Subject: Servo motor for our feed axes, 130 mm flange

We build machine tools and handling lines, and we need an AC servo motor with a built-in encoder to turn ball screws and belt pulleys. We expect to take 20,000 a year. We aim to pay 180 euros each at our dock.

It must give 1.3 kW at 1,500 rpm: 8.34 N m continuously, 23.3 N m for short accelerations, and 3,000 rpm at the top. Our 200 V three-phase amplifiers supply 12 A continuously and 32 A at peak. Moved loads reach 90 kg cm², and we tune for no more than five times the rotor's inertia. The encoder must resolve 20 bits, and talk over RS-485 through 20 m of cable on a 5 V supply.

The machines are already drilled. The flange is 130 mm square, with a 110 h7 pilot 6 mm high and four 9 mm holes on a 145 mm circle. The shaft is 22 h6 and ends 58 mm from the flange face. 40 mm of it is usable, up to a 28 mm shoulder, with a 6 x 6 x 25 key and an M5 end thread. Our cables fit a MIL-DTL-5015 receptacle, insert 18-10, and a ten-pin CM10; both must face the same side.

Behind the flange face we have 170 mm. Nothing may stand more than 125 mm from the shaft's axis, as delivered. Keep it under 8 kg, because one person fits it.

Belts pull with up to 686 N across the shaft's end, and screws push or pull with 343 N along it. Under both we want 15,000 hours from the bearings at 1,500 rpm. The room reaches 40 °C and coolant splashes about, so we need IP67, the shaft's passage excepted.

Our fitters must be able to reach and remove the encoder with the motor still on the machine.

**Design reasoning**

**What the axis asks of the motor**

1. *Load cases.* The bearings sit 11 and 95 mm behind the flange face, so 686 N at the shaft's tip acts 69 mm ahead of the front one. The front bearing carries 686 x 153/84 = 1,250 N and the rear one 563 N. The peak torque is 23.3 N m. The load of 90 kg cm² at a ratio of five asks for a rotor of at least 18 kg cm².

**Torque in 170 mm**

2. *Magnets.* The stator bore is 84 mm and the stack 52 mm long. Rated torque then needs a shear stress in the air gap of 8.34/(2π x 0.042² x 0.052) = 14 kPa, and peak torque 40 kPa. NdFeB magnets can do that. Ferrite is cheaper, but gives about a third of the flux. Its stack would be some 156 mm long, and the motor about 257 mm behind the flange.

3. *Winding.* Twelve tooth coils face ten poles. A distributed winding would stand out about 25 mm at each end, against 11.5 mm for these insulators, and bring the length from 153 to about 180 mm. The stator is split into twelve segments, so each tooth is wound in the open with 26 turns of 1.2 mm wire. I estimate 0.9 N m/A, which asks 9.3 A for the rated torque and 26 A for the peak. The motor's ratings, 10.7 and 28 A, leave some room for warm magnets and saturation. At 3,000 rpm the motor generates 0.9/√3 x 314 = 163 V without load; whether 200 V also cover the winding's drop under load is still to be worked out.

4. *Cogging.* Twelve slots and ten poles cog every 6 degrees. Two rows of magnets, 3 degrees apart, oppose each other. One lamination serves both rows, because its key tab lies 1.5 degrees off a pole and half the stack is turned over. That saves a second die, which serves the price.

5. *Inertia and balance.* The core gives 12.2 kg cm², the magnets 3.9, and the shaft with its small parts 1.1. That is 17.2, too little. A non-magnetic disc behind the stack and a ring in front add 2.6, and are also the two balancing planes.

**Holding the stator in aluminium**

6. *Frame.* It is extruded 6063-T6, sawn and faced to 62.5 mm. A die-cast frame would need core draft; 2.5 degrees over that length is 2.7 mm a side to turn away. The profile also brings its eight bolt ribs with it, which serves the price.

7. *Shrink fit.* The ring of segments and the bore overlap by 0.15 to 0.22 mm. At 110 °C the frame's greater expansion takes 0.12. The last 0.03 mm still gives 70,000 x 0.03/120 = 17 MPa in the 3.5 mm wall, about 1 MPa on the stack, and roughly 100 N m of grip at a friction of 0.1. A 2 mm dowel keys the stack as well. The end registers are finished after shrinking, which swells the frame.

8. *Bolts.* Long tie bolts would loosen the whole motor whenever the rear came off. Eight M6 x 25 screws, four from each end, let the rear housing come off alone. The front heads sit in notches 7.5 mm deep, below the mounting face.

**Shaft and bearings**

9. *Front bearing.* A 6206 is fixed both ways, by a seat and a retainer on its outer ring, and by a collar and a circlip on the inner. A pull of 343 N adds to 150 N of preload. The equivalent load is 0.56 x 1,250 + 1.77 x 493 = 1,570 N. With a rating of 19.5 kN the life is (19.5/1.57)³ = 1,900 million turns, or 21,000 hours.

10. *Rear bearing.* A 6204 slides in its seat under a wave washer, so heat can lengthen the shaft. A greased O-ring keeps its outer ring from creeping. At 0.56 x 563 + 2.07 x 150 = 626 N and a rating of 12.8 kN it lasts 95,000 hours.

11. *Shaft.* It is C45. Bending is highest where the 22 mm end meets its shoulder: 686 x 40/1,045 = 26 MPa. With a notch factor of 3 on that and on the peak torque's 11 MPa of shear it is 98 MPa, against about 250 MPa for C45 in alternating bending. At peak torque the key presses the hub with 2,118 N on 19 x 2.5 mm, or 45 MPa. The 28 mm land is ground for the lip seal; its hardening isn't in the model yet.

**An encoder that does not feel the motor**

12. *Own bearings.* A disc straight on the motor shaft saves parts. But from the front bearing to the disc is 123 mm, and over 80 K steel and aluminium part by 0.11 mm, a quarter of the 0.4 mm optical gap. So the disc has its own shaft in two 686 bearings.

13. *Coupling.* An Oldham coupling drives it. Leaves in its PPSU disc press tongue and dogs on solid flanks to remove backlash. Unequal dogs and an off-centre tongue allow one position only, so the stored commutation angle survives removal.

14. *Resolution.* 2,048 lines, each divided by 512, make 1,048,576 counts. A coarse disc with interpolation serves the price.

**Wires and sealing**

15. *Power leads.* Four short leads run from the receptacle. Three end in a floating plug that meets a header on the connection board as the rear housing goes on; the fourth earths the housing at a bare, faced boss. The encoder's five wires have a loop, so the cover lifts off with them on.

16. *Seals.* O-rings close both frame joints and the cover, and flat gaskets the receptacles.

**How the pieces are made at 20,000 a year**

- Front flange: A356, gravity die-cast, which feeds its solid corners; then turned and milled.
- Rear housing, encoder cover: A380, die-cast with draft and a slide for each receptacle's hole; fits turned.
- Encoder housing: A380, die-cast; bearing seat and detector faces turned in one holding.
- Laminations: M400-50A, 0.5 mm, stamped and bonded by their varnish.
- Retainer (S355), balance ring (304): stamped.
- Balance disc (stainless), coupling hub (steel): sintered; the disc is bored, the hub reamed and its dogs milled.
- Shaft, encoder shaft (303): turned, milled and ground. Disc hub (303): turned.
- Tooth insulators: PPS-GF40, moulded, for the wire's heat.
- Emitter holder (PBT-GF30), coupling disc (PPSU), caps (TPE): moulded.
- Slot liners: aramid paper, die-cut, creased and folded. Labels: PET, die-cut.
- Coils: enamelled copper, wound on their teeth. Boards: FR4.
- Bought: magnets, glass tape, bearings, seals, washers, receptacles, connectors, code disc, emitter, screws and small standard parts.

**Order of assembly**

1. Wind the segments, close the ring, solder on the connection board, and set the dowel.
2. Shrink on the frame at 160 °C, varnish, and finish the registers.
3. Build the rotor, magnetise and balance it.
4. Fix the front bearing in the flange and press in the rotor; add circlip, seal and key.
5. Lower the stator over the rotor and bolt it.
6. Push on the equipped rear housing and bolt it.
7. Fit the coupling disc and the encoder, plug in the wires, store the angle, and close the cover.

For service, four screws free the cover and three the encoder. A new encoder needs its angle stored again.

**Check against the brief**

- Flange, shaft and receptacles: met: pilot 110 h7 x 6, holes 9 on 145, shaft 22 h6 x 58 with 40 usable, 18-10 and CM10 on one side.
- Length behind the face: met, 153 of 170 mm. Reach from the axis: met, 110 of 125 mm, over the power cap.
- Mass: met, 7.1 of 8 kg.
- Rotor inertia: met, about 19.8 against 18 kg cm².
- Bearing life: met by calculation for fatigue, 21,000 hours against 15,000. The grease's life in the warm motor: to be tested.
- Shaft loads: met for strength, 98 of about 250 MPa. A push above the 150 N of preload shifts the shaft back by the front bearing's axial play. Can the buyer's screws bear that? If not, a preloaded angular-contact pair must replace the 6206, and room be found for its greater width.
- Torque, speed and current: to be tested.
- Resolution: met in counts, 20 bits. The boards lack their sensor, interpolator and RS-485 driver yet; with these, noise and operation over 20 m of cable: to be tested.
- IP67, shaft excepted: to be tested.
- Encoder access: missed by 4 mm for a straight pull. The screws face the rear, but the cover must draw back 21 mm to clear the encoder, which takes 174 mm behind the face. Can the buyer clear 5 mm more while the cover comes off, which leaves 1 mm of play? If not, the encoder must stand that much lower (153 + 16 = 169 mm), which has to be worked out from emitter to plug.
- 40 °C room: missed by the plug and socket of the encoder's wires, which are catalogued to 85 °C and sit in air of about 100 °C. A pair rated for 125 °C must replace them, and its size be checked against board, cover and the cover's pull, since the socket is the encoder's highest part. The connection board misses it too: I estimate 147 °C at the hottest wires, only 8 K below class F, and common FR4 is rated for about 130 °C. Glass-polyimide must replace it, at a higher price, and prove its life and its solder joints there. PET film is also rated for about 130 °C, 17 K too little, so the slot liners are aramid paper, which costs more and must still prove its life there. The rest is to be tested, first the winding and the phase connector (rated 150 °C), whose 8 and 3 K hang on that estimate.
- Price: not shown; it must be costed against the 180 euros. The single rotor lamination, the sawn frame and the coarse disc serve it.

Weak spots that stay open: the encoder runs at about 100 °C, so its parts need 125 °C grades, and the coupling's leaves must still prove that they keep their force there. There is no winding sensor, so the amplifier must calculate overload. Do the buyer's do so? If not, the winding needs a thermistor. The power receptacle is rated 23 A, so its maker must say how long it bears the 28 A peak.

The model that follows doesn't have the 125 °C plug and socket, the glass-polyimide board, the encoder's chips, the hardened land or the lower encoder yet. Release waits for all but the last, for the sums, costing and tests still open above, the insulation's among them, and for the receptacle maker's and the buyer's answers; where one is no, for the change named there too.

design.py (build123d, millimetres) builds the pieces and their assembly, and ends with product, the parts list, where each made piece names the folder of its shop programs. Its other words: bodies: what moves as one, the first standing still; joins: how the copies of a body hold; joints: a tree, each at 0 in the pose drawn; loose: taken away before the rest moves; couples: gears, screws, belts and cables; cables: drawn only; order: each copy with the way it comes from, and how far; show: about six seconds of the product at work; stands: false if it is held, hung or bolted down; mounted: what a wall, door or bench holds; in_place: wound, tied or threaded where it sits; yearly: how many are made in a year; spec: the ratings, loads, sizes and flows of such a product; drives: what moves each axis; tools: tool points with their payload; tolerances: datums, sizes and fits that matter, by piece. Part 1 of 3:

FILE: design.py
"""AC servo motor, 1.3 kW, 200 V, 130 mm flange, with a 20-bit optical encoder.

The motor's own frame has z along the axis, back from the mounting face, and y toward the connectors.
"""

import functools
import math

from build123d import *


# Castings
DRAFT = 1  # outside faces
CORE_DRAFT = 2.5  # inside faces
STOCK, FLANGE_STOCK = 0.7, 1.1  # on faces that are machined
LEAD_IN, CAST_RADIUS = 0.5, 0.8
PILOT_PLAY, FRAME_PLAY = 0.05, 0.01  # off the spigot, on the diameter
EDGE_BREAK = 0.3

# Front flange. Its face mates with the 130 mm servo standard: pilot 110 h7, 4 x 9 on a circle of 145
SQUARE = 130
HALF = SQUARE / 2
FLANGE_T, FLANGE_CORNER = 12, 22
PILOT_D, PILOT_H = 110, 6
MOUNT_CIRCLE, MOUNT_HOLE = 145, 9
NOTCH_W, NOTCH_DEPTH = 12.5, 7.5
SEAL_D, SEAL_Z = 45, -5.5
SEAL_W, SEAL_STEP_D, FRONT_RELIEF_D = 5, 42, 55
FLANGE_FLOOR_Z, FLANGE_STEP_Z, FLANGE_RIB_Z, FLANGE_RIBS = -2, 4, 10, 8
RIB_T, BOSS_WALL = 3, 4.5
GATE_W, GATE_SKIM, GATE_CUTTER = 28, 0.25, 10  # the mark that the gate leaves on the underside

# Frame
FRAME_Z, FRAME_L = 18.5, 62.5
FRAME_D = 127
FRAME_BORE, RIDGE_BORE, RIDGE_T = 120, 116, 2  # the stator stops on the ridge
REGISTER_D = 120.5  # for the end pieces' spigots; finished after the stator is shrunk in, which swells the frame
RIB_W, RIB_OFFSET, RIB_ROOT = 11.5, 32.5, 47
FLUTE_W, FLUTE_DEPTH, FLUTE_PITCH = 3.3, 1.4, 4.95
BOLT_X = 59
BOLTS = [(BOLT_X, RIB_OFFSET), (-RIB_OFFSET, BOLT_X), (-BOLT_X, -RIB_OFFSET), (RIB_OFFSET, -BOLT_X)]
PORTS = BOLTS + [(x, -y) for x, y in BOLTS]
PORT_D, BOLT_HOLE, BOLT_L, BOLT_THREAD = 5, 6.6, 25, 17
SPIGOT_L, SPIGOT_BORE = 3.8, 115.2
CORD, CORD_SQUEEZED, CORD_ROOM = 1.5, 1.15, 2  # O-rings and their grooves
COVER_GROOVE, CREEP_GROOVE = 1.25, 1.3  # deeper grooves for the two greased rings that something slides over

# Rear housing, from its joint face
REAR_Z = FRAME_Z + FRAME_L
PLATE_T, LUG_T = 5, 11
DRUM_D, FIN_D, DRUM_L, DRUM_EDGE = 123.6, 126.6, 32.5, 1.2
GROOVE_PITCH, GROOVES = 7, range(-5, 4)  # on each side they run from a bolt to the next corner
GROOVE_ANGLES = [side + GROOVE_PITCH * k for side in (0, 90, 180, 270) for k in GROOVES if side != 90 or abs(k) > 2]
GROOVE_FRONT, GROOVE_REAR = (59.5, 3.6), (57.5, 4.8)  # radius of the root, width
BLOCK_W, BLOCK_TOP, BLOCK_CORNER, BLOCK_FOOT = 35, 80, 2.5, 64
POWER_Z = 18
POWER_WELL_D, POWER_WELL_FLOOR, LEAD_HOLE_D = 30.4, 61.5, 24
NECK_D, NECK_L = 81, 46.5
NECK_BORE, NECK_SPIGOT_D, NECK_SPIGOT_L = 70, 75.8, 5
REAR_WALL, REAR_RIB_Z, REAR_RIB_ANGLES, HUB_HOLE_D = 3.5, 16, (0, 45, 180, 225, 270, 315), 25
EARTH_AT, EARTH_Z, EARTH_ANGLE, EARTH_BOSS_D = (-43, 13), 20, 60, 9  # the boss is faced, and masked from the paint
EARTH_WASHER, EARTH_SPRING = (8, 4.3, 0.6), (7, 4.1, 1.2)  # toothed under the lug, sprung over it: outside, inside, fitted height
EAR_RADIUS, EAR_ANGLE, EAR_TIP = 47.5, 60, 3.8
EAR_ROOT, EAR_PEAK, EAR_BASE = 34.5, 54, 26  # the triangle whose tip is rounded

# Encoder cover, from its joint face
COVER_Z = REAR_Z + NECK_L
COVER_D, COVER_L, COVER_EDGE, EAR_T = 79, 25.5, 2, 5
COVER_WALL = 2.5
PAD_X, PAD_W, PAD_TOP, SIGNAL_Z = -13, 24, 45, 13.5
PAD_BLEND = 3
SIGNAL_HOLE_D = 14.6

# Power receptacle: MIL-DTL-5015 box mount, shell 18, thread 1 1/8-18 UNEF. Encoder receptacle: CM10
POWER_FLANGE_T, POWER_HOLES, POWER_BARREL_D, POWER_TOP = 3.2, 27, 28.6, 104
POWER_PINS = [(3.5, -3.5), (-3.5, -3.5), (-3.5, 3.5), (3.5, 3.5)]  # A to D in a circle: U, V, W, earth
POWER_KEY_ANGLE, SIGNAL_KEY_ANGLE = 0, 90  # insert 18-10 has the shell's key between D and A
POWER_CUPS, POWER_GASKET_T, POWER_GASKET_SET = 12, 1, 0.8
POWER_SCREW, SIGNAL_SCREW, POWER_SPRING = 3, 2.5, (5.6, 3.1, 1)
SIGNAL_FLANGE_T, SIGNAL_HOLES, SIGNAL_BARREL_D, SIGNAL_TOP = 1.6, 18, 14.6, 55
SIGNAL_PINS = [(2.4 * ((n - 1) / 2 - k), y) for n, y in ((3, -2.4), (4, 0), (3, 2.4)) for k in range(n)]
SIGNAL_CUPS, SIGNAL_GASKET_T, SIGNAL_GASKET_SET = 7, 0.5, 0.4
CAP_DRAFT, CAP_STRETCH = 0.7, 0.035
POWER_CAP = dict(d=32, bore=POWER_BARREL_D, skirt=21, dome=4.3, pip=6)
SIGNAL_CAP = dict(d=17, bore=SIGNAL_BARREL_D, skirt=7.7, dome=2.4, pip=2.4)

# Nameplate
PLATE_MIDDLE_Z, LABEL, LABEL_FILM, FILM_T = 53, (25.5, 35.5), (29, 41), 0.2

# Stator
TEETH, SHEET, STACK, STACK_Z = 12, 0.5, 52, 24.5
SHEETS = round(STACK / SHEET)
STACK_END = STACK_Z + STACK
STATOR_BORE = 84
# The shrink fit is the ring's oversize and the bore's undersize together: 0.15 to 0.22. A frame at 110 C takes 0.12 of it, and the rest still grips with 100 N m
STATOR_D, FRAME_BORE_LIMITS = 120.1, (-0.101, -0.066)  # the closed ring of segments, within 0.015; 120 S7
PIN_D, PIN_L, PIN_RADIUS, PIN_ANGLE, PIN_PLAY = 2, 10, 58.8, 90, 0.2  # a dowel in the first segment's back keys the stator to the frame's ridge
TOOTH_W, SLOT_FLOOR, SLOT_CORNER = 11.5, 53, 0.75
FLARE_Y, TIP_W, TIP_Y = 43.9, 16, 42.4
TONGUE_AT, TONGUE_D, PEG_Y, PEG_D = 57.2, 2, 54.6, 2.4
LINER_T, LINER_LAP = 0.25, 2.5  # its cuffs give 2.75 of creepage to the stack
FLAP_GAP, FLAP_END, FLAP_LAP = 0.02, 43.5, 8  # the liner's flap parts the phases: off the slot's middle, radius of its edge, past the stack
INSULATOR_WALL, INSULATOR_R, GUIDE_W, WING_W = 1.3, 56.6, 26.6, 21
SADDLE_H, GUIDE_H, WING_Z = LINER_LAP + 1.4, LINER_LAP + 9, LINER_LAP + 0.2  # the wire bends, and the inner guide spreads, above the cuff
WIRE_D, ENAMEL, WIRE_PITCH, WIRE_BEND, ROWS, TURNS = 1.2, 0.03, 1.3, 2, 6, 26
FIRST_X = TOOTH_W / 2 + LINER_T + WIRE_PITCH / 2
FIRST_Y = SLOT_FLOOR - LINER_T - WIRE_PITCH / 2
START_JOG, WIRE_TAIL, FIRST_STEP = 1.35, 1.2, 0.35  # the last: the first bend's share of the step to the next row
RING_D, RING_BORE, RING_T, WIRE_HOLE = 111, 67, 2, 1.5  # connection board; its lands stay 2 from the housing
RING_Z = STACK_END + GUIDE_H

# Phase connector: a header on the connection board, and a floating plug in the rear housing that finds it as the housing goes on
PHASE_Y, PHASE_PITCH, PHASE_PIN_D, PHASE_HOLE = 41, 7.5, 1.8, 2.1
PHASE_PINS = {phase: (PHASE_PITCH * k, PHASE_Y) for phase, k in zip("UVW", (-1, 0, 1))}
PHASE_BODY, PHASE_NOSE, PHASE_FUNNEL, PHASE_GAP = (23, 9, 9), (20, 6, 5.5), 1, 0.5
PHASE_HEAD_T, PHASE_EAR_T, PHASE_EAR_W, PHASE_SCREW_X, PHASE_BOSS_D = 5.5, 2.5, 7, 16, 6.4
PHASE_PLUG_Z = RING_Z + RING_T + PHASE_BODY[2] + PHASE_GAP
PHASE_BOSS_Z = PHASE_PLUG_Z + PHASE_EAR_T - REAR_Z
PHASE_SCREWS = [(side * PHASE_SCREW_X, PHASE_Y) for side in (-1, 1)]

# Rotor
POLES, ROTOR_D, FLAT_Y, ROTOR_RIB_D, SKEW = 10, 82, 37, 78.8, 3
MAGNET_W, MAGNET_CROWN, WRAP_T = 21, 23, 0.3
TAB_W, TAB_H, TAB_PLAY = 5, 2, 0.15  # the bond takes up the play
BALANCE_D, BALANCE_T, PRESS_FIT = ROTOR_D, 6.5, 0.05  # the rear balancing plane; it runs 5 under the connection board
BALANCE_RING_T, CORE_PLAY = 2, 0.04  # the front balancing plane; it runs 1 behind the bearing retainer
COLLAR_END = STACK_Z - BALANCE_RING_T

# Bearings: bore, outside, width, outside of the inner ring
FRONT_BEARING, REAR_BEARING, ENCODER_BEARING = (30, 62, 16, 40.3), (20, 47, 14, 28.6), (6, 13, 5, 8.2)
FRONT_BEARING_Z, REAR_BEARING_Z, JOURNAL_FIT = 3, 88, 0.01
REAR_SEAT_D = REAR_BEARING[1] + 0.01  # 47 G6: the ring slides
RETAINER_Z = FRONT_BEARING_Z + FRONT_BEARING[2]
RETAINER_D, RETAINER_T, RETAINER_RADIUS = 83, 2.5, 36
RETAINER_GAP = 0.15  # the ring stands proud of its boss, so that one 0.12 under width is still clamped
SINK_D = 6.72  # head of ISO 10642 M3
REAR_WASHER, ENCODER_WASHER = (46.6, 39.2, 0.7, 2.2, 0.2), (12.6, 10, 0.2, 0.8, 0.1)  # outside, inside, sheet, fitted height, bite into each seat
WASHER_Z = REAR_BEARING_Z + REAR_BEARING[2]
CREEP_Z = REAR_BEARING_Z + REAR_BEARING[2] / 2  # an O-ring keeps the floating ring from turning in its warm seat

# Shaft. Its end is 22 h6 x 40 with a DIN 6885 keyway and an M5 centre hole
SHAFT_D, SHAFT_OUT, SHAFT_USABLE = 22, 58, 40
KEY_W, KEY_L, KEY_SEAT, KEY_Z, KEY_ANGLE = 6, 25, 3.5, -43, 225
KEY_FIT, END_THREAD, END_DRILL = 0.02, 12, 16  # the keyway is P9
CIRCLIP_GROOVE, CIRCLIP_SLOT, CIRCLIP_T = 28.6, 1.6, 1.5  # DIN 471
LAND_D, LAND_END, CIRCLIP_RIM_D = 28, -1.2, 29.8  # the front bearing passes freely over the seal's land and the groove's rim
COLLAR_D, CORE_SEAT_D, REAR_SHOULDER_D = 36, 30, 25
STUB_D, STUB_Z, STUB_L, STUB_FLAT, STUB_ROUND = 10, 103, 8, 0.6, 2
TIP_CENTRE, STUB_CENTRE = 7, 4  # mouths of the 60 degree centres
FILM_WRAP_T, BAND_W, BAND_T = 0.15, 2, 1
BAND_Z, BAND_SLANTS = -47.5, (-6, 8)

# Oldham coupling. Unequal dogs and a tongue off the middle let it go together one way only, so the stored commutation angle holds
HUB_D, HUB_L, DOG_H, DOG_ROOT, DOG_WIDTHS = 20, 8.5, 3, 5.6, {1: 4, -1: 3}
CROSS_D, CROSS_T, CROSS_GAP, CROSS_SLIDE, CROSS_LEAD_IN = 30, 3, 0.4, 0.6, 0.4
TONGUE_W, TONGUE_Y = 3, 1
# Leaves in the disc press tongue and dogs on a solid flank, with 0.7% of strain. They hold 45 N mm without play, four times what the encoder takes at the hardest start
LEAF_T, LEAF_SLIT, LEAF_OFF, LEAF_PAD = 1.2, 1.2, 0.3, 2  # thickness, slit behind, gap in front, length of the pad
LEAF_FREE, LEAF_FITTED = 0.15, 0.02  # how far a pad stands into its window as moulded, and as drawn, pushed back
BRIDGE_L, FINGER_ROOT = 17, 12.8  # the tongue's leaf is fast at both ends, the dogs' leaves at the rim
CROSS_Z = STUB_Z + HUB_L + CROSS_GAP

# Encoder, from the mounts on the rear housing
ENCODER_Z = COVER_Z
MOUNT_RADIUS, MOUNT_ANGLES = 31.2, (15, 115, 275)
BASE_T, RIM_T, BARREL_D, BARREL_LIP = 3, 3.8, 19, 1.2
ENCODER_BEARING_Z, ENCODER_FIT = -8.6, 0.004
SECOND_BEARING_Z = ENCODER_BEARING_Z + ENCODER_BEARING[2] + ENCODER_WASHER[3]
SPACER = (8, 6.05, ENCODER_WASHER[3])  # between the inner rings: it stops the press, and sets the wave washer's height
DISC_HUB_Z = SECOND_BEARING_Z + ENCODER_BEARING[2] + 0.3  # the hub sits on the shaft's own shoulder
HEAD_D, HEAD_T, NOSE_D = 11, 1.5, 7.6
DISC_D, DISC_BORE, DISC_T, TRACK_RADIUS = 39, 10, 1, 17.5
DISC_SEAT_D, DISC_SEAT_T, DISC_PILOT_L = 15, 2.5, 1.5
DISC_HUB_BORE, BOND_PLAY, DISC_PLAY = 4, 0.02, 0.2  # the disc is centred by its track before its bond cures
ENCODER_SEAT_D = ENCODER_BEARING[1] + BOND_PLAY
DETECTOR_Z, DETECTOR_T, DETECTOR_RADII, DETECTOR_SPAN = 4.5, 1, (10, 25.4), (237, 347)
SENSOR_H, OPTICAL_GAP = 0.9, 0.4  # in the emitter's parallel light the shadow of the 0.054 pitch keeps 60% of its contrast
DISC_Z = DETECTOR_Z + DETECTOR_T + SENSOR_H + OPTICAL_GAP
DETECTOR_PILOT_D, DETECTOR_PILOT_BORE, DETECTOR_PILOT_Z = 2 * DETECTOR_RADII[0] - PILOT_PLAY, 17, 5.5  # it sets the sensor on the track's radius
SENSOR_ANGLE, DETECTOR_SCREW_RADIUS, DETECTOR_SCREW_ANGLES = 270, 22.2, (246, 338)
STACKER_RADIUS, STACKER_ANGLE, STACKER_PINS, STACKER_PITCH, STACKER_HOLE = 22, 304, 10, 1.27, 0.65
STACKER_W, STACKER_PIN, STACKER_SOCKET_H, STACKER_IN = 2.1, 0.4, 4.3, 3
HOLDER_D, HOLDER_WALL, HOLDER_RADIUS, HOLDER_ANGLES = 55, 1.5, 22.6, (0, 135, 225)
MAIN_D, MAIN_Z, BOARD_T, M2_HOLE, M3_HOLE = 51.6, 15, 1.6, 2.2, 3.4
EMITTER_D, EMITTER_L, EMITTER_RIM, EMITTER_LEADS, EMITTER_HOLE, SHELF_W = 4.7, 6, 1, 2.54, 0.9, 8  # TO-46 with a lens
EMITTER_STAND = 0.5  # the can's metal base stands off the board's bare lands
SHELF_H = MAIN_Z - EMITTER_STAND - EMITTER_RIM - BASE_T
SOCKET_AT, SOCKET, PLUG, PLUG_IN, PLUG_PITCH = (-4, 19), (9.5, 4.1, 4.25), (7.5, 5.7, 3), 3, 1.25  # JST GH, five pins
PLUG_Z, SOCKET_MOUTH = 2, 2.5  # from the board, and from the middle of the socket's footprint

# Leads. The power leads are short, and fast at both ends within the rear housing; the encoder's have a loop, so that the cover lifts off with its wires on
LEAD_D, LEAD_BEND, EARTH_LEAD_AT = 2.6, 8, (49.5, 108, 106.5)  # the last: radius, angle and level at which the earth lead passes the plug
WIRE_LEAD_D, HARNESS_BEND, HARNESS_RADIUS, HARNESS_PITCH, HARNESS_TURN = 0.9, 4, 34, 1.1, 30

# Tapped holes: thread, its depth, depth of the drill
PITCH = {2: 0.4, 2.5: 0.45, 3: 0.5, 4: 0.7, 5: 0.8, 6: 1}
RETAINER_TAP, EAR_TAP, POWER_TAP, SIGNAL_TAP, EARTH_TAP = (3, 7, 8.5), (3, 8, 9.5), (3, 6.5, 8), (SIGNAL_SCREW, 4.8, 5.6), (4, 8, 9.5)
PHASE_TAP = (3, 6.5, 8)
DRILL_POINT = 140

ON_BASE = (Align.CENTER, Align.CENTER, Align.MIN)


def polar(radius, angle):
    return radius * math.cos(math.radians(angle)), radius * math.sin(math.radians(angle))


def lean(depth, draft=DRAFT):
    return depth * math.tan(math.radians(draft))


def outline(*corners):
    """A face through corners (x, y) or (x, y, radius)."""
    face = Face(Wire.make_polygon([c[:2] for c in corners]))
    for x, y, radius in (c for c in corners if len(c) == 3):
        face = face.fillet_2d(radius, [face.vertices().sort_by_distance((x, y, 0))[0]])
    return face if face.normal_at().Z > 0 else -face


def section(*corners):
    """The half section of a round body, through corners (r, z) or (r, z, radius)."""
    return Plane.XZ * outline(*corners)


def tapped(d, depth, drilled):
    """A blind tapped hole, down from z = 0."""
    core = (d - PITCH[d]) / 2
    point = core / math.tan(math.radians(DRILL_POINT / 2))
    return Solid.revolve(section((0, 0), (d / 2, 0), (d / 2, -depth), (core, -depth), (core, -drilled), (0, -drilled - point)), 360, Axis.Z)


def post(top_d, z0, z1, draft=CORE_DRAFT):
    """A round boss with draft, from its root at z0 to its top at z1."""
    return Solid.revolve(section((0, z0), (top_d / 2 + lean(abs(z1 - z0), draft), z0), (top_d / 2, z1), (0, z1)), 360, Axis.Z)


def ribbed(room, floor, crest, angles, radius):
    """What a core forms: a round room, from its half section, less radial ribs that stand on its floor with draft and root radii."""
    whole, way = Solid.revolve(room, 360, Axis.Z), math.copysign(1, crest - floor)
    root = RIB_T / 2 + lean(abs(crest - floor) + 1, CORE_DRAFT)
    rib = Solid.extrude(Plane.YZ * outline((-root, floor - way), (root, floor - way), (RIB_T / 2, crest), (-RIB_T / 2, crest)), (HALF, 0, 0))
    level = Plane((0, 0, crest), z_dir=(0, 0, way))
    pockets = split(whole, level, Keep.BOTTOM, Mode.PRIVATE) - [Rot(0, 0, a) * rib for a in angles]
    flanks = [[e for face in p.faces().filter_by(GeomType.PLANE) if abs(face.normal_at().Z) < 0.5 for e in face.edges() if abs(e.center().Z - crest) > 0.01] for p in pockets.solids()]
    return split(whole, level, Keep.TOP, Mode.PRIVATE) + [p.fillet(radius, edges) for p, edges in zip(pockets.solids(), flanks)]


def on_top(x, y, z):
    """A plane that faces the way of the connectors."""
    return Plane((x, y, z), x_dir=(-1, 0, 0), z_dir=(0, 1, 0))


def rib_pads(ports, parting, grown=0.0):
    """Pads that continue the frame's ribs on a casting, drawn on its parting plane."""
    w = RIB_W / 2 + grown
    pad = outline((RIB_ROOT, -w), (HALF, -w, 0.5), (HALF, w, 0.5), (RIB_ROOT, w))
    sides = [90 * round(math.degrees(math.atan2(y, x)) / 90) for x, y in ports]
    return [Pos(x, y, parting) * Rot(0, 0, side) * Pos(-BOLT_X, 0) * pad for (x, y), side in zip(ports, sides)]


def ears():
    """The four screw ears that neck and cover share."""
    ear = outline((EAR_ROOT, -EAR_BASE / 2), (EAR_PEAK, 0, EAR_TIP), (EAR_ROOT, EAR_BASE / 2))
    return [Rot(0, 0, EAR_ANGLE + 90 * k) * ear for k in range(4)]


# Housing


@functools.cache
def flange_casting():
    """Poured in a gravity die, which feeds its solid corners."""
    stock = FLANGE_STOCK
    joint, front, seat = FRAME_Z + stock, -PILOT_H - stock, FRONT_BEARING[1] / 2
    boss_top, boss = RETAINER_Z - RETAINER_GAP + stock, seat + BOSS_WALL
    pilot, frame, spigot, room = PILOT_D / 2 + stock, FRAME_D / 2, REGISTER_D / 2 + stock, SPIGOT_BORE / 2
    wall = PILOT_D / 2 - 4
    with BuildPart() as casting:
        with BuildSketch(Plane.XY.offset(-stock)):
            RectangleRounded(SQUARE, SQUARE, FLANGE_CORNER)
        extrude(amount=FLANGE_T + stock, taper=DRAFT)
        extrude(rib_pads(PORTS, -stock, lean(joint)), amount=joint + stock, taper=DRAFT)
        revolve(section((0, front), (pilot, front, 0.8), (pilot + 0.2, -stock, 1.5), (frame, -stock), (frame + 1.2, 0), (frame + 1.2, FLANGE_T), (frame + lean(joint - FLANGE_T), FLANGE_T, 1),
                        (frame, joint), (spigot + 0.2, joint, 1.5), (spigot, joint + SPIGOT_L), (0, joint + SPIGOT_L)), Axis.Z)
        # the room for the coil ends, and the pockets between the ribs that carry the bearing boss
        pocket = section((0, boss_top), (boss, boss_top), (boss + lean(boss_top - FLANGE_FLOOR_Z, CORE_DRAFT), FLANGE_FLOOR_Z, 2), (wall, FLANGE_FLOOR_Z, 2), (wall + 0.5, FLANGE_STEP_Z, 2),
                         (room - lean(joint + SPIGOT_L - FLANGE_STEP_Z, CORE_DRAFT), FLANGE_STEP_Z, 2), (room, joint + SPIGOT_L), (0, joint + SPIGOT_L))
        add(ribbed(pocket, FLANGE_FLOOR_Z, FLANGE_RIB_Z, range(0, 360, 360 // FLANGE_RIBS), 1.5), mode=Mode.SUBTRACT)
        with PolarLocations(RETAINER_RADIUS, 4, 45):
            add(post(7, FLANGE_FLOOR_Z, boss_top))
        # cored bores
        seal, step, seal_end, floor = SEAL_D / 2 - stock, SEAL_STEP_D / 2 - stock, SEAL_Z + SEAL_W - stock, FRONT_BEARING_Z + stock
        revolve(section((0, front), (seal, front), (seal - 0.3, seal_end, 0.8), (step, seal_end), (step - 0.2, floor), (seat - stock - 0.5, floor, 1.5), (seat - stock, boss_top), (0, boss_top)), Axis.Z, mode=Mode.SUBTRACT)
    return casting.part


def spigot_cut(face, way):
    """What the lathe takes off round a spigot for the frame; way is the side to which it points."""
    r, end = (REGISTER_D - FRAME_PLAY) / 2, face + way * SPIGOT_L
    return section((SQUARE, face), (r, face), (r, end - way * EDGE_BREAK), (r - EDGE_BREAK, end), (SPIGOT_BORE / 2 - 2, end), (SPIGOT_BORE / 2 - 2, end + 2 * way), (SQUARE, end + 2 * way))


def make_front_flange():
    seat, boss_top, seal_end = FRONT_BEARING[1] / 2, RETAINER_Z - RETAINER_GAP, SEAL_Z + SEAL_W
    with BuildPart() as flange:
        add(flange_casting())
        revolve(section((0, -PILOT_H), (PILOT_D / 2 - LEAD_IN, -PILOT_H), (PILOT_D / 2, -PILOT_H + LEAD_IN), (PILOT_D / 2, 0), (SQUARE, 0), (SQUARE, -PILOT_H - 2), (0, -PILOT_H - 2)), Axis.Z, mode=Mode.SUBTRACT)
        revolve(spigot_cut(FRAME_Z, 1), Axis.Z, mode=Mode.SUBTRACT)
        revolve(section((0, -PILOT_H), (SEAL_D / 2 + 0.2, -PILOT_H), (SEAL_D / 2, SEAL_Z), (SEAL_D / 2, seal_end), (SEAL_STEP_D / 2, seal_end), (SEAL_STEP_D / 2, FRONT_BEARING_Z - 0.5),
                        (FRONT_RELIEF_D / 2, FRONT_BEARING_Z - 0.5), (FRONT_RELIEF_D / 2, FRONT_BEARING_Z), (seat, FRONT_BEARING_Z), (seat, boss_top - LEAD_IN), (seat + LEAD_IN, boss_top),
                        (RETAINER_D / 2, boss_top), (RETAINER_D / 2, boss_top + 2), (0, boss_top + 2)), Axis.Z, mode=Mode.SUBTRACT)
        with BuildSketch():
            with PolarLocations(0, 4):
                with Locations((BOLT_X + NOTCH_W / 2, RIB_OFFSET)):
                    SlotCenterToCenter(NOTCH_W, NOTCH_W)
        extrude(amount=NOTCH_DEPTH, mode=Mode.SUBTRACT)
        with BuildSketch(), Locations((0, GATE_SKIM - HALF - GATE_CUTTER / 2)):
            SlotCenterToCenter(GATE_W, GATE_CUTTER)
        extrude(amount=FLANGE_T, mode=Mode.SUBTRACT)
        with Locations(*BOLTS):
            Hole(BOLT_HOLE / 2)
        with Locations(Rot(180, 0, 0)), PolarLocations(MOUNT_CIRCLE / 2, 4, 45):
            CounterSinkHole(MOUNT_HOLE / 2, MOUNT_HOLE / 2 + LEAD_IN, counter_sink_angle=90)
        with Locations((0, 0, boss_top)), PolarLocations(RETAINER_RADIUS, 4, 45):
            add(tapped(*RETAINER_TAP), mode=Mode.SUBTRACT)
    return flange.part


@functools.cache
def frame_profile():
    """The extruded section, with stock in its bore."""
    flutes = [(x, middle + y, r) for middle in (-FLUTE_PITCH / 2, FLUTE_PITCH / 2)
              for x, y, r in ((HALF, -FLUTE_W / 2, 0.4), (HALF - FLUTE_DEPTH, -FLUTE_W / 2, 0.9), (HALF - FLUTE_DEPTH, FLUTE_W / 2, 0.9), (HALF, FLUTE_W / 2, 0.4))]
    rib = [(RIB_ROOT, -RIB_W / 2), (HALF, -RIB_W / 2, 0.4), *flutes, (HALF, RIB_W / 2, 0.4), (RIB_ROOT, RIB_W / 2)]
    with BuildSketch() as profile:
        Circle(FRAME_D / 2)
        for turn in range(0, 360, 90):
            for side in (-1, 1):
                add(Rot(0, 0, turn) * Pos(0, side * RIB_OFFSET) * outline(*rib))
        fillet(profile.vertices().filter_by(lambda v: abs(math.hypot(v.X, v.Y) - FRAME_D / 2) < 0.01 and min(abs(v.X), abs(v.Y)) > RIB_W), 1)
        Circle(RIDGE_BORE / 2 - 0.5, mode=Mode.SUBTRACT)
        with Locations(*PORTS):
            Circle(PORT_D / 2, mode=Mode.SUBTRACT)
    return profile.sketch


def frame_mouth(register):
    """Either end of the frame's bore, with the O-ring's rebate and a register of that diameter: (r, depth)."""
    r, rebate = register / 2, REGISTER_D / 2 + CORD_ROOM
    return [(rebate, 0), (rebate, CORD_SQUEEZED), (r + EDGE_BREAK, CORD_SQUEEZED), (r, CORD_SQUEEZED + EDGE_BREAK), (r, STACK_Z - RIDGE_T - FRAME_Z)]


def make_frame():
    r, ridge, shoulder, mouth = FRAME_BORE / 2, RIDGE_BORE / 2, STACK_Z - FRAME_Z, frame_mouth(REGISTER_D)
    rear = [(x, FRAME_L - z) for x, z in reversed(mouth)]
    with BuildPart() as frame:
        extrude(frame_profile(), amount=FRAME_L)
        revolve(section((0, 0), *mouth, (ridge, shoulder - RIDGE_T), (ridge, shoulder), (r, shoulder), (r, rear[0][1] - LEAD_IN), *rear, (0, FRAME_L)), Axis.Z, mode=Mode.SUBTRACT)
        with BuildSketch(), PolarLocations(PIN_RADIUS - PIN_D, 1, PIN_ANGLE):
            SlotCenterToCenter(2 * PIN_D, PIN_D + PIN_PLAY)
        extrude(amount=shoulder, mode=Mode.SUBTRACT)
        with Locations(*[(x, y, z) for x, y in BOLTS for z in (0, FRAME_L - BOLT_THREAD)]):
            Cylinder(3, BOLT_THREAD, align=ON_BASE, mode=Mode.SUBTRACT)
    return frame.part


def power_well():
    """What the die's slide forms: the receptacle's seat, and the way for the leads."""
    top, floor, low = BLOCK_TOP + STOCK, POWER_WELL_FLOOR, SPIGOT_BORE / 2 - 6
    well = section((0, top), (POWER_WELL_D / 2, top), (POWER_WELL_D / 2 - lean(top - floor, CORE_DRAFT), floor, 1.5), (0, floor))
    return on_top(0, 0, POWER_Z) * (Solid.revolve(well, 360, Axis.Z) + Pos(0, -1.8) * post(LEAD_HOLE_D - 1, floor + 1, low))


def rear_room():
    """The inside of the rear housing, before its ribs: the half section."""
    room, wall, start = SPIGOT_BORE / 2, DRUM_L - REAR_WALL, REAR_BEARING_Z - REAR_Z - 0.3
    boss, front = REAR_BEARING[1] / 2 + BOSS_WALL, -SPIGOT_L - STOCK
    return section((0, front), (room, front), (room - 0.5, LUG_T + 1), (room - 2.2, LUG_T + 5), (room - 2.9, wall, 1.5), (boss + lean(wall - start, CORE_DRAFT), wall, 1.5), (boss, start, 0.8), (0, start))


def ear_cores():
    """Pins that core the ears of the neck from inside."""
    return [Pos(*polar(NECK_D / 2, EAR_ANGLE + 90 * k)) * post(5.4, DRUM_L - REAR_WALL - 0.5, NECK_L - 3) for k in range(4)]


@functools.cache
def rear_casting():
    front, drum, neck, spigot = -SPIGOT_L - STOCK, DRUM_D / 2, NECK_D / 2, REGISTER_D / 2 + STOCK
    shoulder, end, wall = NECK_L + STOCK, NECK_L + NECK_SPIGOT_L + STOCK, DRUM_L - REAR_WALL
    floor, bore, top = WASHER_Z + REAR_WASHER[3] - REAR_Z, NECK_BORE / 2 - 0.4, BLOCK_TOP + STOCK
    block_end, seat = POWER_Z + BLOCK_W / 2, REAR_BEARING[1] / 2
    with BuildPart() as casting:
        revolve(section((0, 0), (FIN_D / 2 + lean(PLATE_T), 0), (FIN_D / 2 - lean(DRUM_L - PLATE_T), DRUM_L, DRUM_EDGE), (neck + lean(shoulder - DRUM_L), DRUM_L, 1.2), (neck, shoulder),
                        (NECK_SPIGOT_D / 2 + STOCK, shoulder, CAST_RADIUS), (NECK_SPIGOT_D / 2 + STOCK - 0.2, end), (0, end)), Axis.Z)
        # at the corners the drum is smooth, and lower than the fins
        smooth = section((drum, PLATE_T, CAST_RADIUS), (drum - lean(DRUM_L - PLATE_T), DRUM_L, DRUM_EDGE), (drum - 3, DRUM_L), (drum - 3, end), (SQUARE, end), (SQUARE, PLATE_T))
        revolve([Rot(0, 0, side + GROOVE_PITCH * GROOVES[-1]) * smooth for side in (0, 90, 180, 270)], Axis.Z, 90 - GROOVE_PITCH * (len(GROOVES) - 1), mode=Mode.SUBTRACT)
        # the grooves between the fins deepen and widen toward the rear
        ends = [Pos(root + w, 0, z) * outline((-w, -w / 2, 0.45 * w), (w, -w / 2 - 0.4), (w, w / 2 + 0.4), (-w, w / 2, 0.45 * w)) for (root, w), z in ((GROOVE_FRONT, PLATE_T), (GROOVE_REAR, DRUM_L))]
        groove = Solid.make_loft([e.outer_wire() for e in ends], ruled=True)
        with Locations(*[Rot(0, 0, a) for a in GROOVE_ANGLES]):
            add(groove.fillet(CAST_RADIUS, groove.edges().group_by(Axis.Z)[0].sort_by(Axis.X)[:-1]), mode=Mode.SUBTRACT)
        with BuildSketch(Plane.XY.offset(-STOCK)):
            Circle(FRAME_D / 2 + lean(STOCK))
        extrude(amount=PLATE_T + STOCK, taper=DRAFT)
        with BuildSketch(Plane.XY.offset(-STOCK)):
            Rectangle(FRAME_D + 0.6, 2 * RIB_OFFSET)
            Rectangle(2 * RIB_OFFSET, FRAME_D + 0.6)
        extrude(amount=PLATE_T + STOCK, taper=DRAFT)
        extrude(rib_pads(PORTS[4:], -STOCK), amount=PLATE_T + STOCK, taper=DRAFT)
        extrude(rib_pads(BOLTS, -STOCK, lean(LUG_T)), amount=LUG_T + STOCK, taper=DRAFT)
        revolve(section((0, front), (spigot - 0.2, front), (spigot, -STOCK, CAST_RADIUS), (spigot + 2, -STOCK), (spigot + 2, 0), (0, 0)), Axis.Z)
        extrude([Pos(0, 0, DRUM_L) * ear for ear in ears()], amount=shoulder - DRUM_L, taper=DRAFT)
        # the connector block overhangs the drum
        block = Plane.XZ.offset(-top) * outline((-BLOCK_W / 2 - lean(block_end), -STOCK), (BLOCK_W / 2 + lean(block_end), -STOCK), (BLOCK_W / 2, block_end, BLOCK_CORNER), (-BLOCK_W / 2, block_end, BLOCK_CORNER))
        flank = Plane.YZ.offset(-BLOCK_W) * outline((drum - 10, -STOCK), (top, -STOCK), (top - lean(block_end, DRAFT / 2), block_end), (BLOCK_FOOT, block_end), (drum - 4.5, DRUM_L - 2), (drum - 10, DRUM_L - 2))
        add(Solid.extrude(block, (0, -top, 0)) & Solid.extrude(flank, (2 * BLOCK_W, 0, 0)))
        # the room of the coupling, with the encoder's mounts
        revolve(section((0, end), (bore, end), (bore - lean(end - DRUM_L, CORE_DRAFT), DRUM_L, 1.5), (HUB_HOLE_D / 2 + 12, DRUM_L, 2), (HUB_HOLE_D / 2 + 7, floor + REAR_WALL, 2),
                        (HUB_HOLE_D / 2 + 0.2, floor + REAR_WALL), (HUB_HOLE_D / 2, floor - STOCK), (0, floor - STOCK)), Axis.Z, mode=Mode.SUBTRACT)
        with BuildSketch(Plane.XY.offset(DRUM_L)):
            with Locations(*[Rot(0, 0, a) * Pos(MOUNT_RADIUS + 1.5, 0) for a in MOUNT_ANGLES]):
                RectangleRounded(10.5, 7.6, 3.2)
        extrude(amount=shoulder - DRUM_L, taper=CORE_DRAFT)
        add(ribbed(rear_room(), wall, REAR_RIB_Z, REAR_RIB_ANGLES, CAST_RADIUS), mode=Mode.SUBTRACT)
        revolve(section((0, 0), (seat - 0.1, 0), (seat - 1, floor - STOCK, CAST_RADIUS), (0, floor - STOCK)), Axis.Z, mode=Mode.SUBTRACT)
        with Locations(*BOLTS):
            add(post(BOLT_HOLE - 1.8, LUG_T, -STOCK), mode=Mode.SUBTRACT)
        add(ear_cores(), mode=Mode.SUBTRACT)
        with Locations(EARTH_AT):
            add(post(EARTH_BOSS_D, wall, EARTH_Z - STOCK))
        with Locations(*PHASE_SCREWS):
            add(post(PHASE_BOSS_D, wall, PHASE_BOSS_Z))
        add(power_well(), mode=Mode.SUBTRACT)
    return casting.part


def neck_cut():
    """The neck's spigot for the cover, with its O-ring groove."""
    r, end, middle = (NECK_SPIGOT_D - PILOT_PLAY) / 2, NECK_L + NECK_SPIGOT_L, NECK_L + NECK_SPIGOT_L / 2
    root, low, high = NECK_SPIGOT_D / 2 - COVER_GROOVE, middle - CORD_ROOM / 2, middle + CORD_ROOM / 2
    return section((HALF, NECK_L), (r, NECK_L), (r, low), (root, low), (root, high), (r, high), (r, end - LEAD_IN), (r - LEAD_IN, end), (NECK_BORE / 2 + 0.3, end), (NECK_BORE / 2, end - 0.3),
                   (NECK_BORE / 2, NECK_L), (0, NECK_L), (0, end + 2), (HALF, end + 2))


def make_rear_housing():
    seat, start, floor = REAR_SEAT_D / 2, REAR_BEARING_Z - REAR_Z - 0.3, WASHER_Z + REAR_WASHER[3] - REAR_Z
    with BuildPart() as housing:
        add(rear_casting())
        revolve(spigot_cut(0, -1), Axis.Z, mode=Mode.SUBTRACT)
        revolve(section((0, start), (seat + LEAD_IN, start), (seat, start + LEAD_IN), (seat, floor), (0, floor)), Axis.Z, mode=Mode.SUBTRACT)
        with Locations((0, 0, CREEP_Z - REAR_Z)):
            Cylinder(REAR_BEARING[1] / 2 + CREEP_GROOVE, CORD_ROOM, mode=Mode.SUBTRACT)
        revolve(neck_cut(), Axis.Z, mode=Mode.SUBTRACT)
        with Locations(*BOLTS):
            Cylinder(BOLT_HOLE / 2, LUG_T, align=ON_BASE, mode=Mode.SUBTRACT)
        with Locations(*[(*polar(EAR_RADIUS, EAR_ANGLE + 90 * k), NECK_L) for k in range(4)], *[(*polar(MOUNT_RADIUS, a), NECK_L) for a in MOUNT_ANGLES]):
            add(tapped(*EAR_TAP), mode=Mode.SUBTRACT)
        with Locations(Pos(*EARTH_AT, EARTH_Z) * Rot(180, 0, 0)):
            Cylinder(EARTH_BOSS_D / 2 + 1, 2 * STOCK, align=ON_BASE, mode=Mode.SUBTRACT)
            add(tapped(*EARTH_TAP), mode=Mode.SUBTRACT)
        with Locations(*[Pos(x, y, PHASE_BOSS_Z) * Rot(180, 0, 0) for x, y in PHASE_SCREWS]):
            add(tapped(*PHASE_TAP), mode=Mode.SUBTRACT)
        with Locations(on_top(0, BLOCK_TOP, POWER_Z)):
            Box(2 * BLOCK_W, 2 * BLOCK_W, 2 * STOCK, align=ON_BASE, mode=Mode.SUBTRACT)
            with GridLocations(POWER_HOLES, POWER_HOLES, 2, 2):
                add(tapped(*POWER_TAP), mode=Mode.SUBTRACT)
    return housing.part


def signal_well():
    """What the cover die's slide forms."""
    return on_top(PAD_X, 0, SIGNAL_Z) * post(SIGNAL_HOLE_D - 0.6, PAD_TOP + 1, COVER_D / 2 - 12)


def cover_room():
    """The inside of the encoder cover as cast: the half section."""
    r, floor = NECK_SPIGOT_D / 2 - 0.4, COVER_L - COVER_WALL
    return section((0, -STOCK), (r, -STOCK), (r - lean(floor, 2), floor, 1.2), (0, floor))


@functools.cache
def cover_casting():
    rim, r, top = NECK_D / 2, COVER_D / 2, PAD_TOP + STOCK
    with BuildPart() as casting:
        with BuildSketch(Plane.XY.offset(-STOCK)) as pad:
            with Locations((PAD_X, top + lean(COVER_L / 2))):
                Rectangle(PAD_W + 2 * lean(COVER_L), PAD_W, align=(Align.CENTER, Align.MAX))
        extrude(amount=COVER_L + STOCK, taper=DRAFT)
        with BuildSketch(Plane.XY.offset(-STOCK)) as plan:  # the drum blends into the connector's pad
            Circle(r + lean(EAR_T + STOCK))
            add(pad.sketch_local)
            fillet(plan.vertices().filter_by_position(Axis.Y, 1, PAD_TOP), PAD_BLEND)
        drum = extrude(amount=COVER_L + STOCK, taper=DRAFT, mode=Mode.PRIVATE)
        add(drum.fillet(COVER_EDGE, drum.edges().group_by(Axis.Z)[-1]))
        revolve(section((0, -STOCK), (rim, -STOCK), (rim - lean(EAR_T), EAR_T), (r - 0.5, EAR_T + 1.4), (0, EAR_T + 1.4)), Axis.Z)
        extrude([Pos(0, 0, -STOCK) * ear for ear in ears()], amount=EAR_T + STOCK, taper=DRAFT)
        revolve(cover_room(), Axis.Z, mode=Mode.SUBTRACT)
        add(signal_well(), mode=Mode.SUBTRACT)
    return casting.part


def make_encoder_cover():
    r, deep = NECK_SPIGOT_D / 2, NECK_SPIGOT_L + 0.4
    with BuildPart() as cover:
        add(cover_casting())
        revolve(section((0, -2), (HALF, -2), (HALF, 0), (r + 0.5, 0), (r, 1), (r, deep), (0, deep)), Axis.Z, mode=Mode.SUBTRACT)
        with PolarLocations(EAR_RADIUS, 4, EAR_ANGLE):
            Hole(M3_HOLE / 2)
        with Locations(on_top(PAD_X, PAD_TOP, SIGNAL_Z)):
            Box(2 * PAD_W, 2 * PAD_W, 3 * STOCK, align=ON_BASE, mode=Mode.SUBTRACT)
            with GridLocations(SIGNAL_HOLES, SIGNAL_HOLES, 2, 2):
                add(tapped(*SIGNAL_TAP), mode=Mode.SUBTRACT)
    return cover.part


def make_bearing_retainer():
    with BuildPart() as retainer:
        with BuildSketch():
            Circle(RETAINER_D / 2)
            Circle(FRONT_RELIEF_D / 2, mode=Mode.SUBTRACT)
        extrude(amount=RETAINER_T)
        with Locations((0, 0, RETAINER_T)), PolarLocations(RETAINER_RADIUS, 4, 45):
            CounterSinkHole(M3_HOLE / 2, SINK_D / 2, counter_sink_angle=90)
    return retainer.part


# Stator


@functools.cache
def stator_sheet():
    edge, tooth, outside = 180 / TEETH, TOOTH_W / 2, STATOR_D / 2
    side = [(TIP_W / 2, STATOR_BORE / 2 - 3), (TIP_W / 2, TIP_Y), (tooth, FLARE_Y, SLOT_CORNER), (tooth, SLOT_FLOOR, SLOT_CORNER), (lean(SLOT_FLOOR, edge), SLOT_FLOOR), (lean(HALF, edge), HALF)]
    with BuildSketch() as sheet:
        add(outline(*side, *[(-x, *rest) for x, *rest in reversed(side)]))
        Circle(outside, mode=Mode.INTERSECT)
        Circle(STATOR_BORE / 2, mode=Mode.SUBTRACT)
        with Locations(polar(TONGUE_AT, 90 + edge)):
            Circle(TONGUE_D / 2)
        with Locations(polar(TONGUE_AT, 90 - edge)):
            Circle(TONGUE_D / 2 + 0.03, mode=Mode.SUBTRACT)
        with Locations((0, PEG_Y)):
            Circle(PEG_D / 2, mode=Mode.SUBTRACT)
        with Locations((0, PIN_RADIUS + PIN_D)):
            SlotCenterToCenter(2 * PIN_D, PIN_D + 2 * BOND_PLAY, rotation=90, mode=Mode.SUBTRACT)
    return sheet.sketch


def make_stator_lamination():
    with BuildPart() as lamination:
        extrude(stator_sheet(), amount=SHEET)
    return lamination.part


def inner_guide():
    """The foot of the insulator's inner guide, whose wings stand out over the liners' cuffs."""
    with BuildSketch(Plane.XY.offset(WING_Z)) as foot:
        with Locations((0, FLARE_Y + 0.5)):
            Rectangle(WING_W, INSULATOR_WALL + 0.1, align=(Align.CENTER, Align.MAX))
    return foot.sketch


def make_tooth_insulator():
    """Lies on either end of a segment: a saddle for the coil between an outer and an inner guide."""
    wall, tooth, inner, gap = INSULATOR_WALL, TOOTH_W / 2, FLARE_Y + 0.5, WIRE_D + 1
    with BuildPart() as insulator:
        with BuildSketch():
            with Locations((0, SLOT_FLOOR)):
                Rectangle(GUIDE_W, 10, align=(Align.CENTER, Align.MIN))
            Circle(INSULATOR_R, mode=Mode.INTERSECT)
        extrude(amount=wall)
        with BuildSketch():  # the outer guide is slit on both sides for the coil's start
            with Locations((0, SLOT_FLOOR)):
                Rectangle(GUIDE_W, wall + 0.1, align=(Align.CENTER, Align.MIN))
            with GridLocations(2 * FIRST_X, 0, 2, 1):
                Rectangle(gap, 2 * HALF, mode=Mode.SUBTRACT)
        extrude(amount=GUIDE_H, taper=DRAFT / 2)
        with BuildSketch():
            with Locations((0, inner)):
                Rectangle(TOOTH_W, wall + 0.1, align=(Align.CENTER, Align.MAX))
        extrude(amount=WING_Z)
        extrude(inner_guide(), amount=GUIDE_H - 1.5 - WING_Z, taper=DRAFT / 2)
        extrude(Plane.XZ.offset(-SLOT_FLOOR - 0.5) * outline((-tooth, 0), (tooth, 0), (tooth, SADDLE_H, 1.2), (-tooth, SADDLE_H, 1.2)), amount=SLOT_FLOOR - inner + 1)
        with BuildSketch(Plane.XY.offset(SADDLE_H)):
            with Locations((0, (SLOT_FLOOR + inner) / 2)):
                RectangleRounded(TOOTH_W - 2.4 * wall, SLOT_FLOOR - inner - 1, 0.8)
        extrude(amount=wall - SADDLE_H, mode=Mode.SUBTRACT)
        with Locations((0, PEG_Y)):
            add(post(PEG_D - 0.2, 0, -2.5, DRAFT))
    return insulator.part


def slot_middle(radius, inset):
    """A point of the liner's flap, which lies along the middle of the slot."""
    return tuple(Vector(-FLAP_GAP - inset, radius).rotate(Axis.Z, -180 / TEETH))[:2]


def flap_root():
    """The radii at which the flap's outer face meets the slot's floor, and at which its fold ends."""
    edge = 180 / TEETH
    corner = SLOT_FLOOR / math.cos(math.radians(edge)) - lean(FLAP_GAP, edge)
    return corner, corner - lean(SLOT_CORNER, (90 + edge) / 2)


def liner_line(inset):
    """Round the coil's side, from the slot's mouth out along its middle, over the yoke and back along the tooth; moved toward the coil by inset."""
    tooth, slope, fold = TOOTH_W / 2, math.atan2(TIP_W / 2 - TOOTH_W / 2, FLARE_Y - TIP_Y), SLOT_CORNER - inset
    return [slot_middle(FLAP_END, inset), (*slot_middle(flap_root()[0] - lean(inset, 45 + 90 / TEETH), inset), fold), (tooth + inset, SLOT_FLOOR - inset, fold),
            (tooth + inset, FLARE_Y + inset * math.tan(slope / 2), fold), (TIP_W / 2 + inset * math.cos(slope), TIP_Y + inset * math.sin(slope))]


def make_slot_liner():
    top = flap_root()[1] - LEAD_IN
    with BuildPart() as liner:
        extrude(outline(*liner_line(0), *reversed(liner_line(LINER_T))), amount=STACK / 2 + LINER_LAP, both=True)
        extrude(outline(slot_middle(FLAP_END, 0), slot_middle(top, 0), slot_middle(top, LINER_T), slot_middle(FLAP_END, LINER_T)), amount=STACK / 2 + FLAP_LAP, both=True)
    return liner.part


def coil_corners():
    """The corners of the wire's way from its start to its finish, each with its radius; z = 0 is the middle of the stack."""
    runs = [(0, k // 2) for k in range(2 * ROWS)]  # layer and row of each straight run, on the tooth's sides in turn
    for layer in range(1, TURNS):
        runs += [(layer, ROWS - 1 - k // 2 if layer % 2 else k // 2) for k in range(1, 2 * ROWS)]
    runs = [((-1) ** k, layer, row) for k, (layer, row) in enumerate(runs[:2 * TURNS])]
    tip, jog = STACK / 2 + GUIDE_H + RING_T + WIRE_TAIL, STACK / 2 + LINER_LAP + 0.4
    corners = [(Vector(FIRST_X, FIRST_Y + START_JOG, tip), 0), (Vector(FIRST_X, FIRST_Y + START_JOG, jog + START_JOG), WIRE_BEND), (Vector(FIRST_X, FIRST_Y, jog), WIRE_BEND)]
    for leaving, entering in zip(runs, runs[1:]):
        z = -leaving[0] * (STACK / 2 + SADDLE_H + (entering[1] + 0.5) * WIRE_PITCH)
        corners += [(Vector(side * (FIRST_X + layer * WIRE_PITCH), FIRST_Y - row * WIRE_PITCH, z), WIRE_BEND + layer * WIRE_PITCH) for side, layer, row in (leaving, entering)]
    return corners + [(Vector(corners[-1][0].X, corners[-1][0].Y, tip), 0)]


def coil_bends():
    """Start, heading, end, heading and radius of each bend. The wire steps to the next row in the two bends at the tooth's end."""
    corners, bends = coil_corners(), []
    for (before, _), (corner, radius), (after, _) in zip(corners, corners[1:], corners[2:]):
        legs = corner - before, after - corner
        steps = [Vector(0, leg.Y if leg.X else 0, 0) for leg in legs]
        into, out = [(leg - step).normalized() for leg, step in zip(legs, steps)]
        reach = lean(radius, into.get_angle(out) / 2)
        bends.append((corner - into * reach - steps[0] * (1 - FIRST_STEP), into, corner + out * reach + steps[1] * FIRST_STEP, out, radius))
    return bends


def make_coil():
    corners = coil_corners()
    edges, at = [], corners[0][0]
    for start, into, end, out, radius in coil_bends():
        across = into.cross(out)
        step = across * (end - start).dot(across)
        # a bend that steps is a quarter of a helix, blended into the straight wire
        poles = [start + into * 0.25 * radius, start + (into * 0.61 + out * 0.08) * radius + step / 2, end - (out * 0.61 + into * 0.08) * radius - step / 2, end - out * 0.25 * radius]
        edges += [Edge.make_line(at, start), Edge.make_bezier(start, *poles, end) if step.length > 0.01 else Edge.make_tangent_arc(start, into, end)]
        at = end
    with BuildPart() as coil:
        with BuildSketch(Plane(corners[0][0], z_dir=(0, 0, -1))):
            Circle(WIRE_D / 2 + ENAMEL)
        sweep(path=Wire([*edges, Edge.make_line(at, corners[-1][0])]))
    return coil.part


def coil_ends():
    """Where the start and the finish of each coil pass through the connection board."""
    corners = coil_corners()
    return [[tuple(corners[k][0].rotate(Axis.Z, 360 / TEETH * tooth))[:2] for k in (0, -1)] for tooth in range(TEETH)]


def make_connection_board():
    with BuildPart() as board:
        with BuildSketch():
            Circle(RING_D / 2)
            Circle(RING_BORE / 2, mode=Mode.SUBTRACT)
            with Locations(*[end for pair in coil_ends() for end in pair]):
                Circle(WIRE_HOLE / 2, mode=Mode.SUBTRACT)
            with Locations(*PHASE_PINS.values()):
                Circle(PHASE_HOLE / 2, mode=Mode.SUBTRACT)
        extrude(amount=RING_T)
    return board.part

# Rotor


def shaft_steps():
    """The shaft's outline from its tip to its stub: (r, z), with z = 0 at the mounting face."""
    end, land, front, rear = SHAFT_D / 2, LAND_D / 2, (FRONT_BEARING[0] + JOURNAL_FIT) / 2, (REAR_BEARING[0] + JOURNAL_FIT) / 2
    step, groove, seat, stub = SHAFT_USABLE - SHAFT_OUT, FRONT_BEARING_Z - CIRCLIP_SLOT, CORE_SEAT_D / 2, STUB_D / 2 - 0.01
    seat_end, tail, c, rim = STACK_END + BALANCE_T, STUB_Z + STUB_L, LEAD_IN, CIRCLIP_RIM_D / 2
    return [(end - 1, -SHAFT_OUT), (end, 1 - SHAFT_OUT), (end, step), (land - 0.7, step), (land, step + 2), (land, LAND_END), (rim, LAND_END + rim - land), (rim, groove),
            (CIRCLIP_GROOVE / 2, groove), (CIRCLIP_GROOVE / 2, FRONT_BEARING_Z), (front, FRONT_BEARING_Z), (front, RETAINER_Z), (COLLAR_D / 2, RETAINER_Z), (COLLAR_D / 2, COLLAR_END),
            (seat, COLLAR_END), (seat, seat_end), (seat - c, seat_end + 1), (REAR_SHOULDER_D / 2, seat_end + 1), (REAR_SHOULDER_D / 2, REAR_BEARING_Z),
            (rear, REAR_BEARING_Z), (rear, STUB_Z - c), (rear - c, STUB_Z), (stub, STUB_Z), (stub, tail - c), (stub - c, tail)]


def centre_depth(mouth):
    return mouth / 2 / math.tan(math.radians(30))


def tab_keyway():
    """Ends, width and floor of the keyway for the laminations' tabs; it runs out in the collar."""
    return COLLAR_END - 1, STACK_END + BALANCE_T + 4, TAB_W + TAB_PLAY, CORE_SEAT_D / 2 - TAB_H - 0.2


def make_shaft():
    steps, (first, last, width, floor) = shaft_steps(), tab_keyway()
    with BuildPart() as shaft:
        revolve(section((0, steps[0][1]), *steps, (0, steps[-1][1])), Axis.Z)
        with Locations(Pos(0, 0, -SHAFT_OUT) * Rot(180, 0, 0)):
            add(tapped(5, END_THREAD, END_DRILL), mode=Mode.SUBTRACT)
        for mouth, end, inward in ((TIP_CENTRE, steps[0][1], 1), (STUB_CENTRE, steps[-1][1], -1)):
            revolve(section((0, end), (mouth / 2, end), (0, end + inward * centre_depth(mouth))), Axis.Z, mode=Mode.SUBTRACT)
        with BuildSketch(Plane.YZ.offset(SHAFT_D / 2 - KEY_SEAT)):
            with Locations((0, KEY_Z)):
                SlotOverall(KEY_L, KEY_W - KEY_FIT, rotation=90)
        extrude(amount=KEY_W, mode=Mode.SUBTRACT)
        with BuildSketch(Plane.YZ.offset(floor)):
            with Locations((0, (first + last) / 2)):
                SlotOverall(last - first, width, rotation=90)
        extrude(amount=COLLAR_D / 2, mode=Mode.SUBTRACT)
        with Locations((STUB_D / 2 - STUB_FLAT, 0, STUB_Z + STUB_ROUND)):
            Box(STUB_D, STUB_D, STUB_L, align=(Align.MIN, Align.CENTER, Align.MIN), mode=Mode.SUBTRACT)
    return shaft.part


@functools.cache
def rotor_sheet():
    """The tab lies half the skew off a pole: the second half of the stack is turned over."""
    with BuildSketch() as sheet:
        Circle(ROTOR_RIB_D / 2)
        with PolarLocations(FLAT_Y, POLES, SKEW / 2):
            Rectangle(5, MAGNET_W + 0.2, align=(Align.MIN, Align.CENTER), mode=Mode.SUBTRACT)
        Circle((CORE_SEAT_D + CORE_PLAY) / 2, mode=Mode.SUBTRACT)
        with Locations((CORE_SEAT_D / 2, 0)):
            RectangleRounded(2 * TAB_H, TAB_W, 0.4)
    return sheet.sketch


def make_rotor_lamination():
    with BuildPart() as lamination:
        extrude(rotor_sheet(), amount=SHEET)
    return lamination.part


def make_magnet():
    thick = ROTOR_D / 2 - FLAT_Y
    with BuildPart() as magnet:
        with BuildSketch():
            Rectangle(thick + 1, MAGNET_W, align=(Align.MIN, Align.CENTER))
            with Locations((thick - MAGNET_CROWN, 0)):
                Circle(MAGNET_CROWN, mode=Mode.INTERSECT)
        extrude(amount=STACK / 2)
    return magnet.part


def make_magnet_wrap():
    """Glass tape, drawn taut from crown to crown."""
    with BuildPart() as wrap:
        with BuildSketch():
            for radius, mode in ((MAGNET_CROWN + WRAP_T, Mode.ADD), (MAGNET_CROWN, Mode.SUBTRACT)):
                corner = ROTOR_D / 2 - MAGNET_CROWN + radius / math.cos(math.pi / POLES)
                add(outline(*[(*polar(corner, 360 / POLES * k), radius) for k in range(POLES)]), mode=mode)
        extrude(amount=STACK / 2)
    return wrap.part


def make_balance_disc():
    """Austenitic, so that it draws no flux from the magnets' ends."""
    bore, r, c = (CORE_SEAT_D - PRESS_FIT) / 2, BALANCE_D / 2, LEAD_IN
    with BuildPart() as disc:
        revolve(section((bore, c), (bore + c, 0), (r, 0), (r, BALANCE_T), (bore + c, BALANCE_T), (bore, BALANCE_T - c)), Axis.Z)
    return disc.part


def make_balance_ring():
    """Austenitic like the disc. It is drilled to balance the rotor's front plane: a hole of 6 near the rim takes 14 g mm."""
    return tube(BALANCE_D, CORE_SEAT_D + CORE_PLAY, BALANCE_RING_T)


# Coupling and encoder


def coupling_hub_blank(bore, stock=0.0):
    with BuildPart() as hub:
        Cylinder(HUB_D / 2, HUB_L + DOG_H, align=ON_BASE)
        with BuildSketch(Plane.XY.offset(HUB_L)):
            Circle(HUB_D)
            for side, width in DOG_WIDTHS.items():
                with Locations((0, side * (DOG_ROOT + HUB_D / 4))):
                    RectangleRounded(width + 2 * stock, HUB_D / 2, 0.6 + stock, mode=Mode.SUBTRACT)
        extrude(amount=DOG_H, mode=Mode.SUBTRACT)
        Hole(bore / 2)
    return hub.part


def make_coupling_hub():
    with BuildPart() as hub:
        add(coupling_hub_blank(STUB_D))
        with BuildSketch(Plane.YZ):
            with Locations((0, HUB_L / 2)):
                Circle(1.5)
        extrude(amount=HUB_D, mode=Mode.SUBTRACT)
    return hub.part


def dog_window(side, bite):
    """The window for one dog, with the finger that presses it on the window's solid flank."""
    w, start, tip = DOG_WIDTHS[side] / 2, DOG_ROOT - CROSS_SLIDE, DOG_ROOT + 0.4
    face, back = w + LEAF_OFF, w + LEAF_OFF + LEAF_T
    corners = [(-w, start, 0.4), (back + LEAF_SLIT, start, 0.5), (back + LEAF_SLIT, FINGER_ROOT, 0.5), (back, FINGER_ROOT, 0.5), (back, tip), (w - bite, tip),
               (w - bite, tip + LEAF_PAD / 2), (face, tip + LEAF_PAD), (face, FINGER_ROOT, 0.5), (-w, FINGER_ROOT, 0.5)]
    return outline(*[(x, side * y, *radius) for x, y, *radius in corners])


def tongue_window(bite):
    """The window for the tongue, with the pad of the bridge that presses it on the window's solid flank."""
    solid, pressed, end = TONGUE_Y + TONGUE_W / 2, TONGUE_Y - TONGUE_W / 2, BRIDGE_L / 2
    half = [(end, solid, 0.5), (end, pressed - LEAF_OFF, 0.5), (LEAF_PAD, pressed - LEAF_OFF), (LEAF_PAD / 2, pressed + bite)]
    return outline(*half, *[(-x, *rest) for x, *rest in reversed(half)])


def coupling_disc(bite):
    """The hub's dogs slide in its outer windows, the encoder shaft's tongue in the middle one, square to them."""
    c, behind = CROSS_LEAD_IN, TONGUE_Y - TONGUE_W / 2 - LEAF_OFF - LEAF_T - LEAF_SLIT / 2
    with BuildPart() as cross:
        with BuildSketch():
            Circle(CROSS_D / 2)
            add([tongue_window(bite), *[dog_window(side, bite) for side in DOG_WIDTHS]], mode=Mode.SUBTRACT)
            with Locations((0, behind)):
                SlotOverall(BRIDGE_L, LEAF_SLIT, mode=Mode.SUBTRACT)
        extrude(amount=CROSS_T)
        for side, width in DOG_WIDTHS.items():
            for z, grown in ((0, c), (c, 0)):
                with BuildSketch(Plane.XY.offset(z)), Locations((-bite / 2, side * (DOG_ROOT + HUB_D / 2) / 2)):
                    Rectangle(width - bite + 2 * grown, HUB_D / 2 - DOG_ROOT + 2 * grown)
            loft(mode=Mode.SUBTRACT)
    return cross.part


def make_coupling_disc():
    return coupling_disc(LEAF_FITTED)
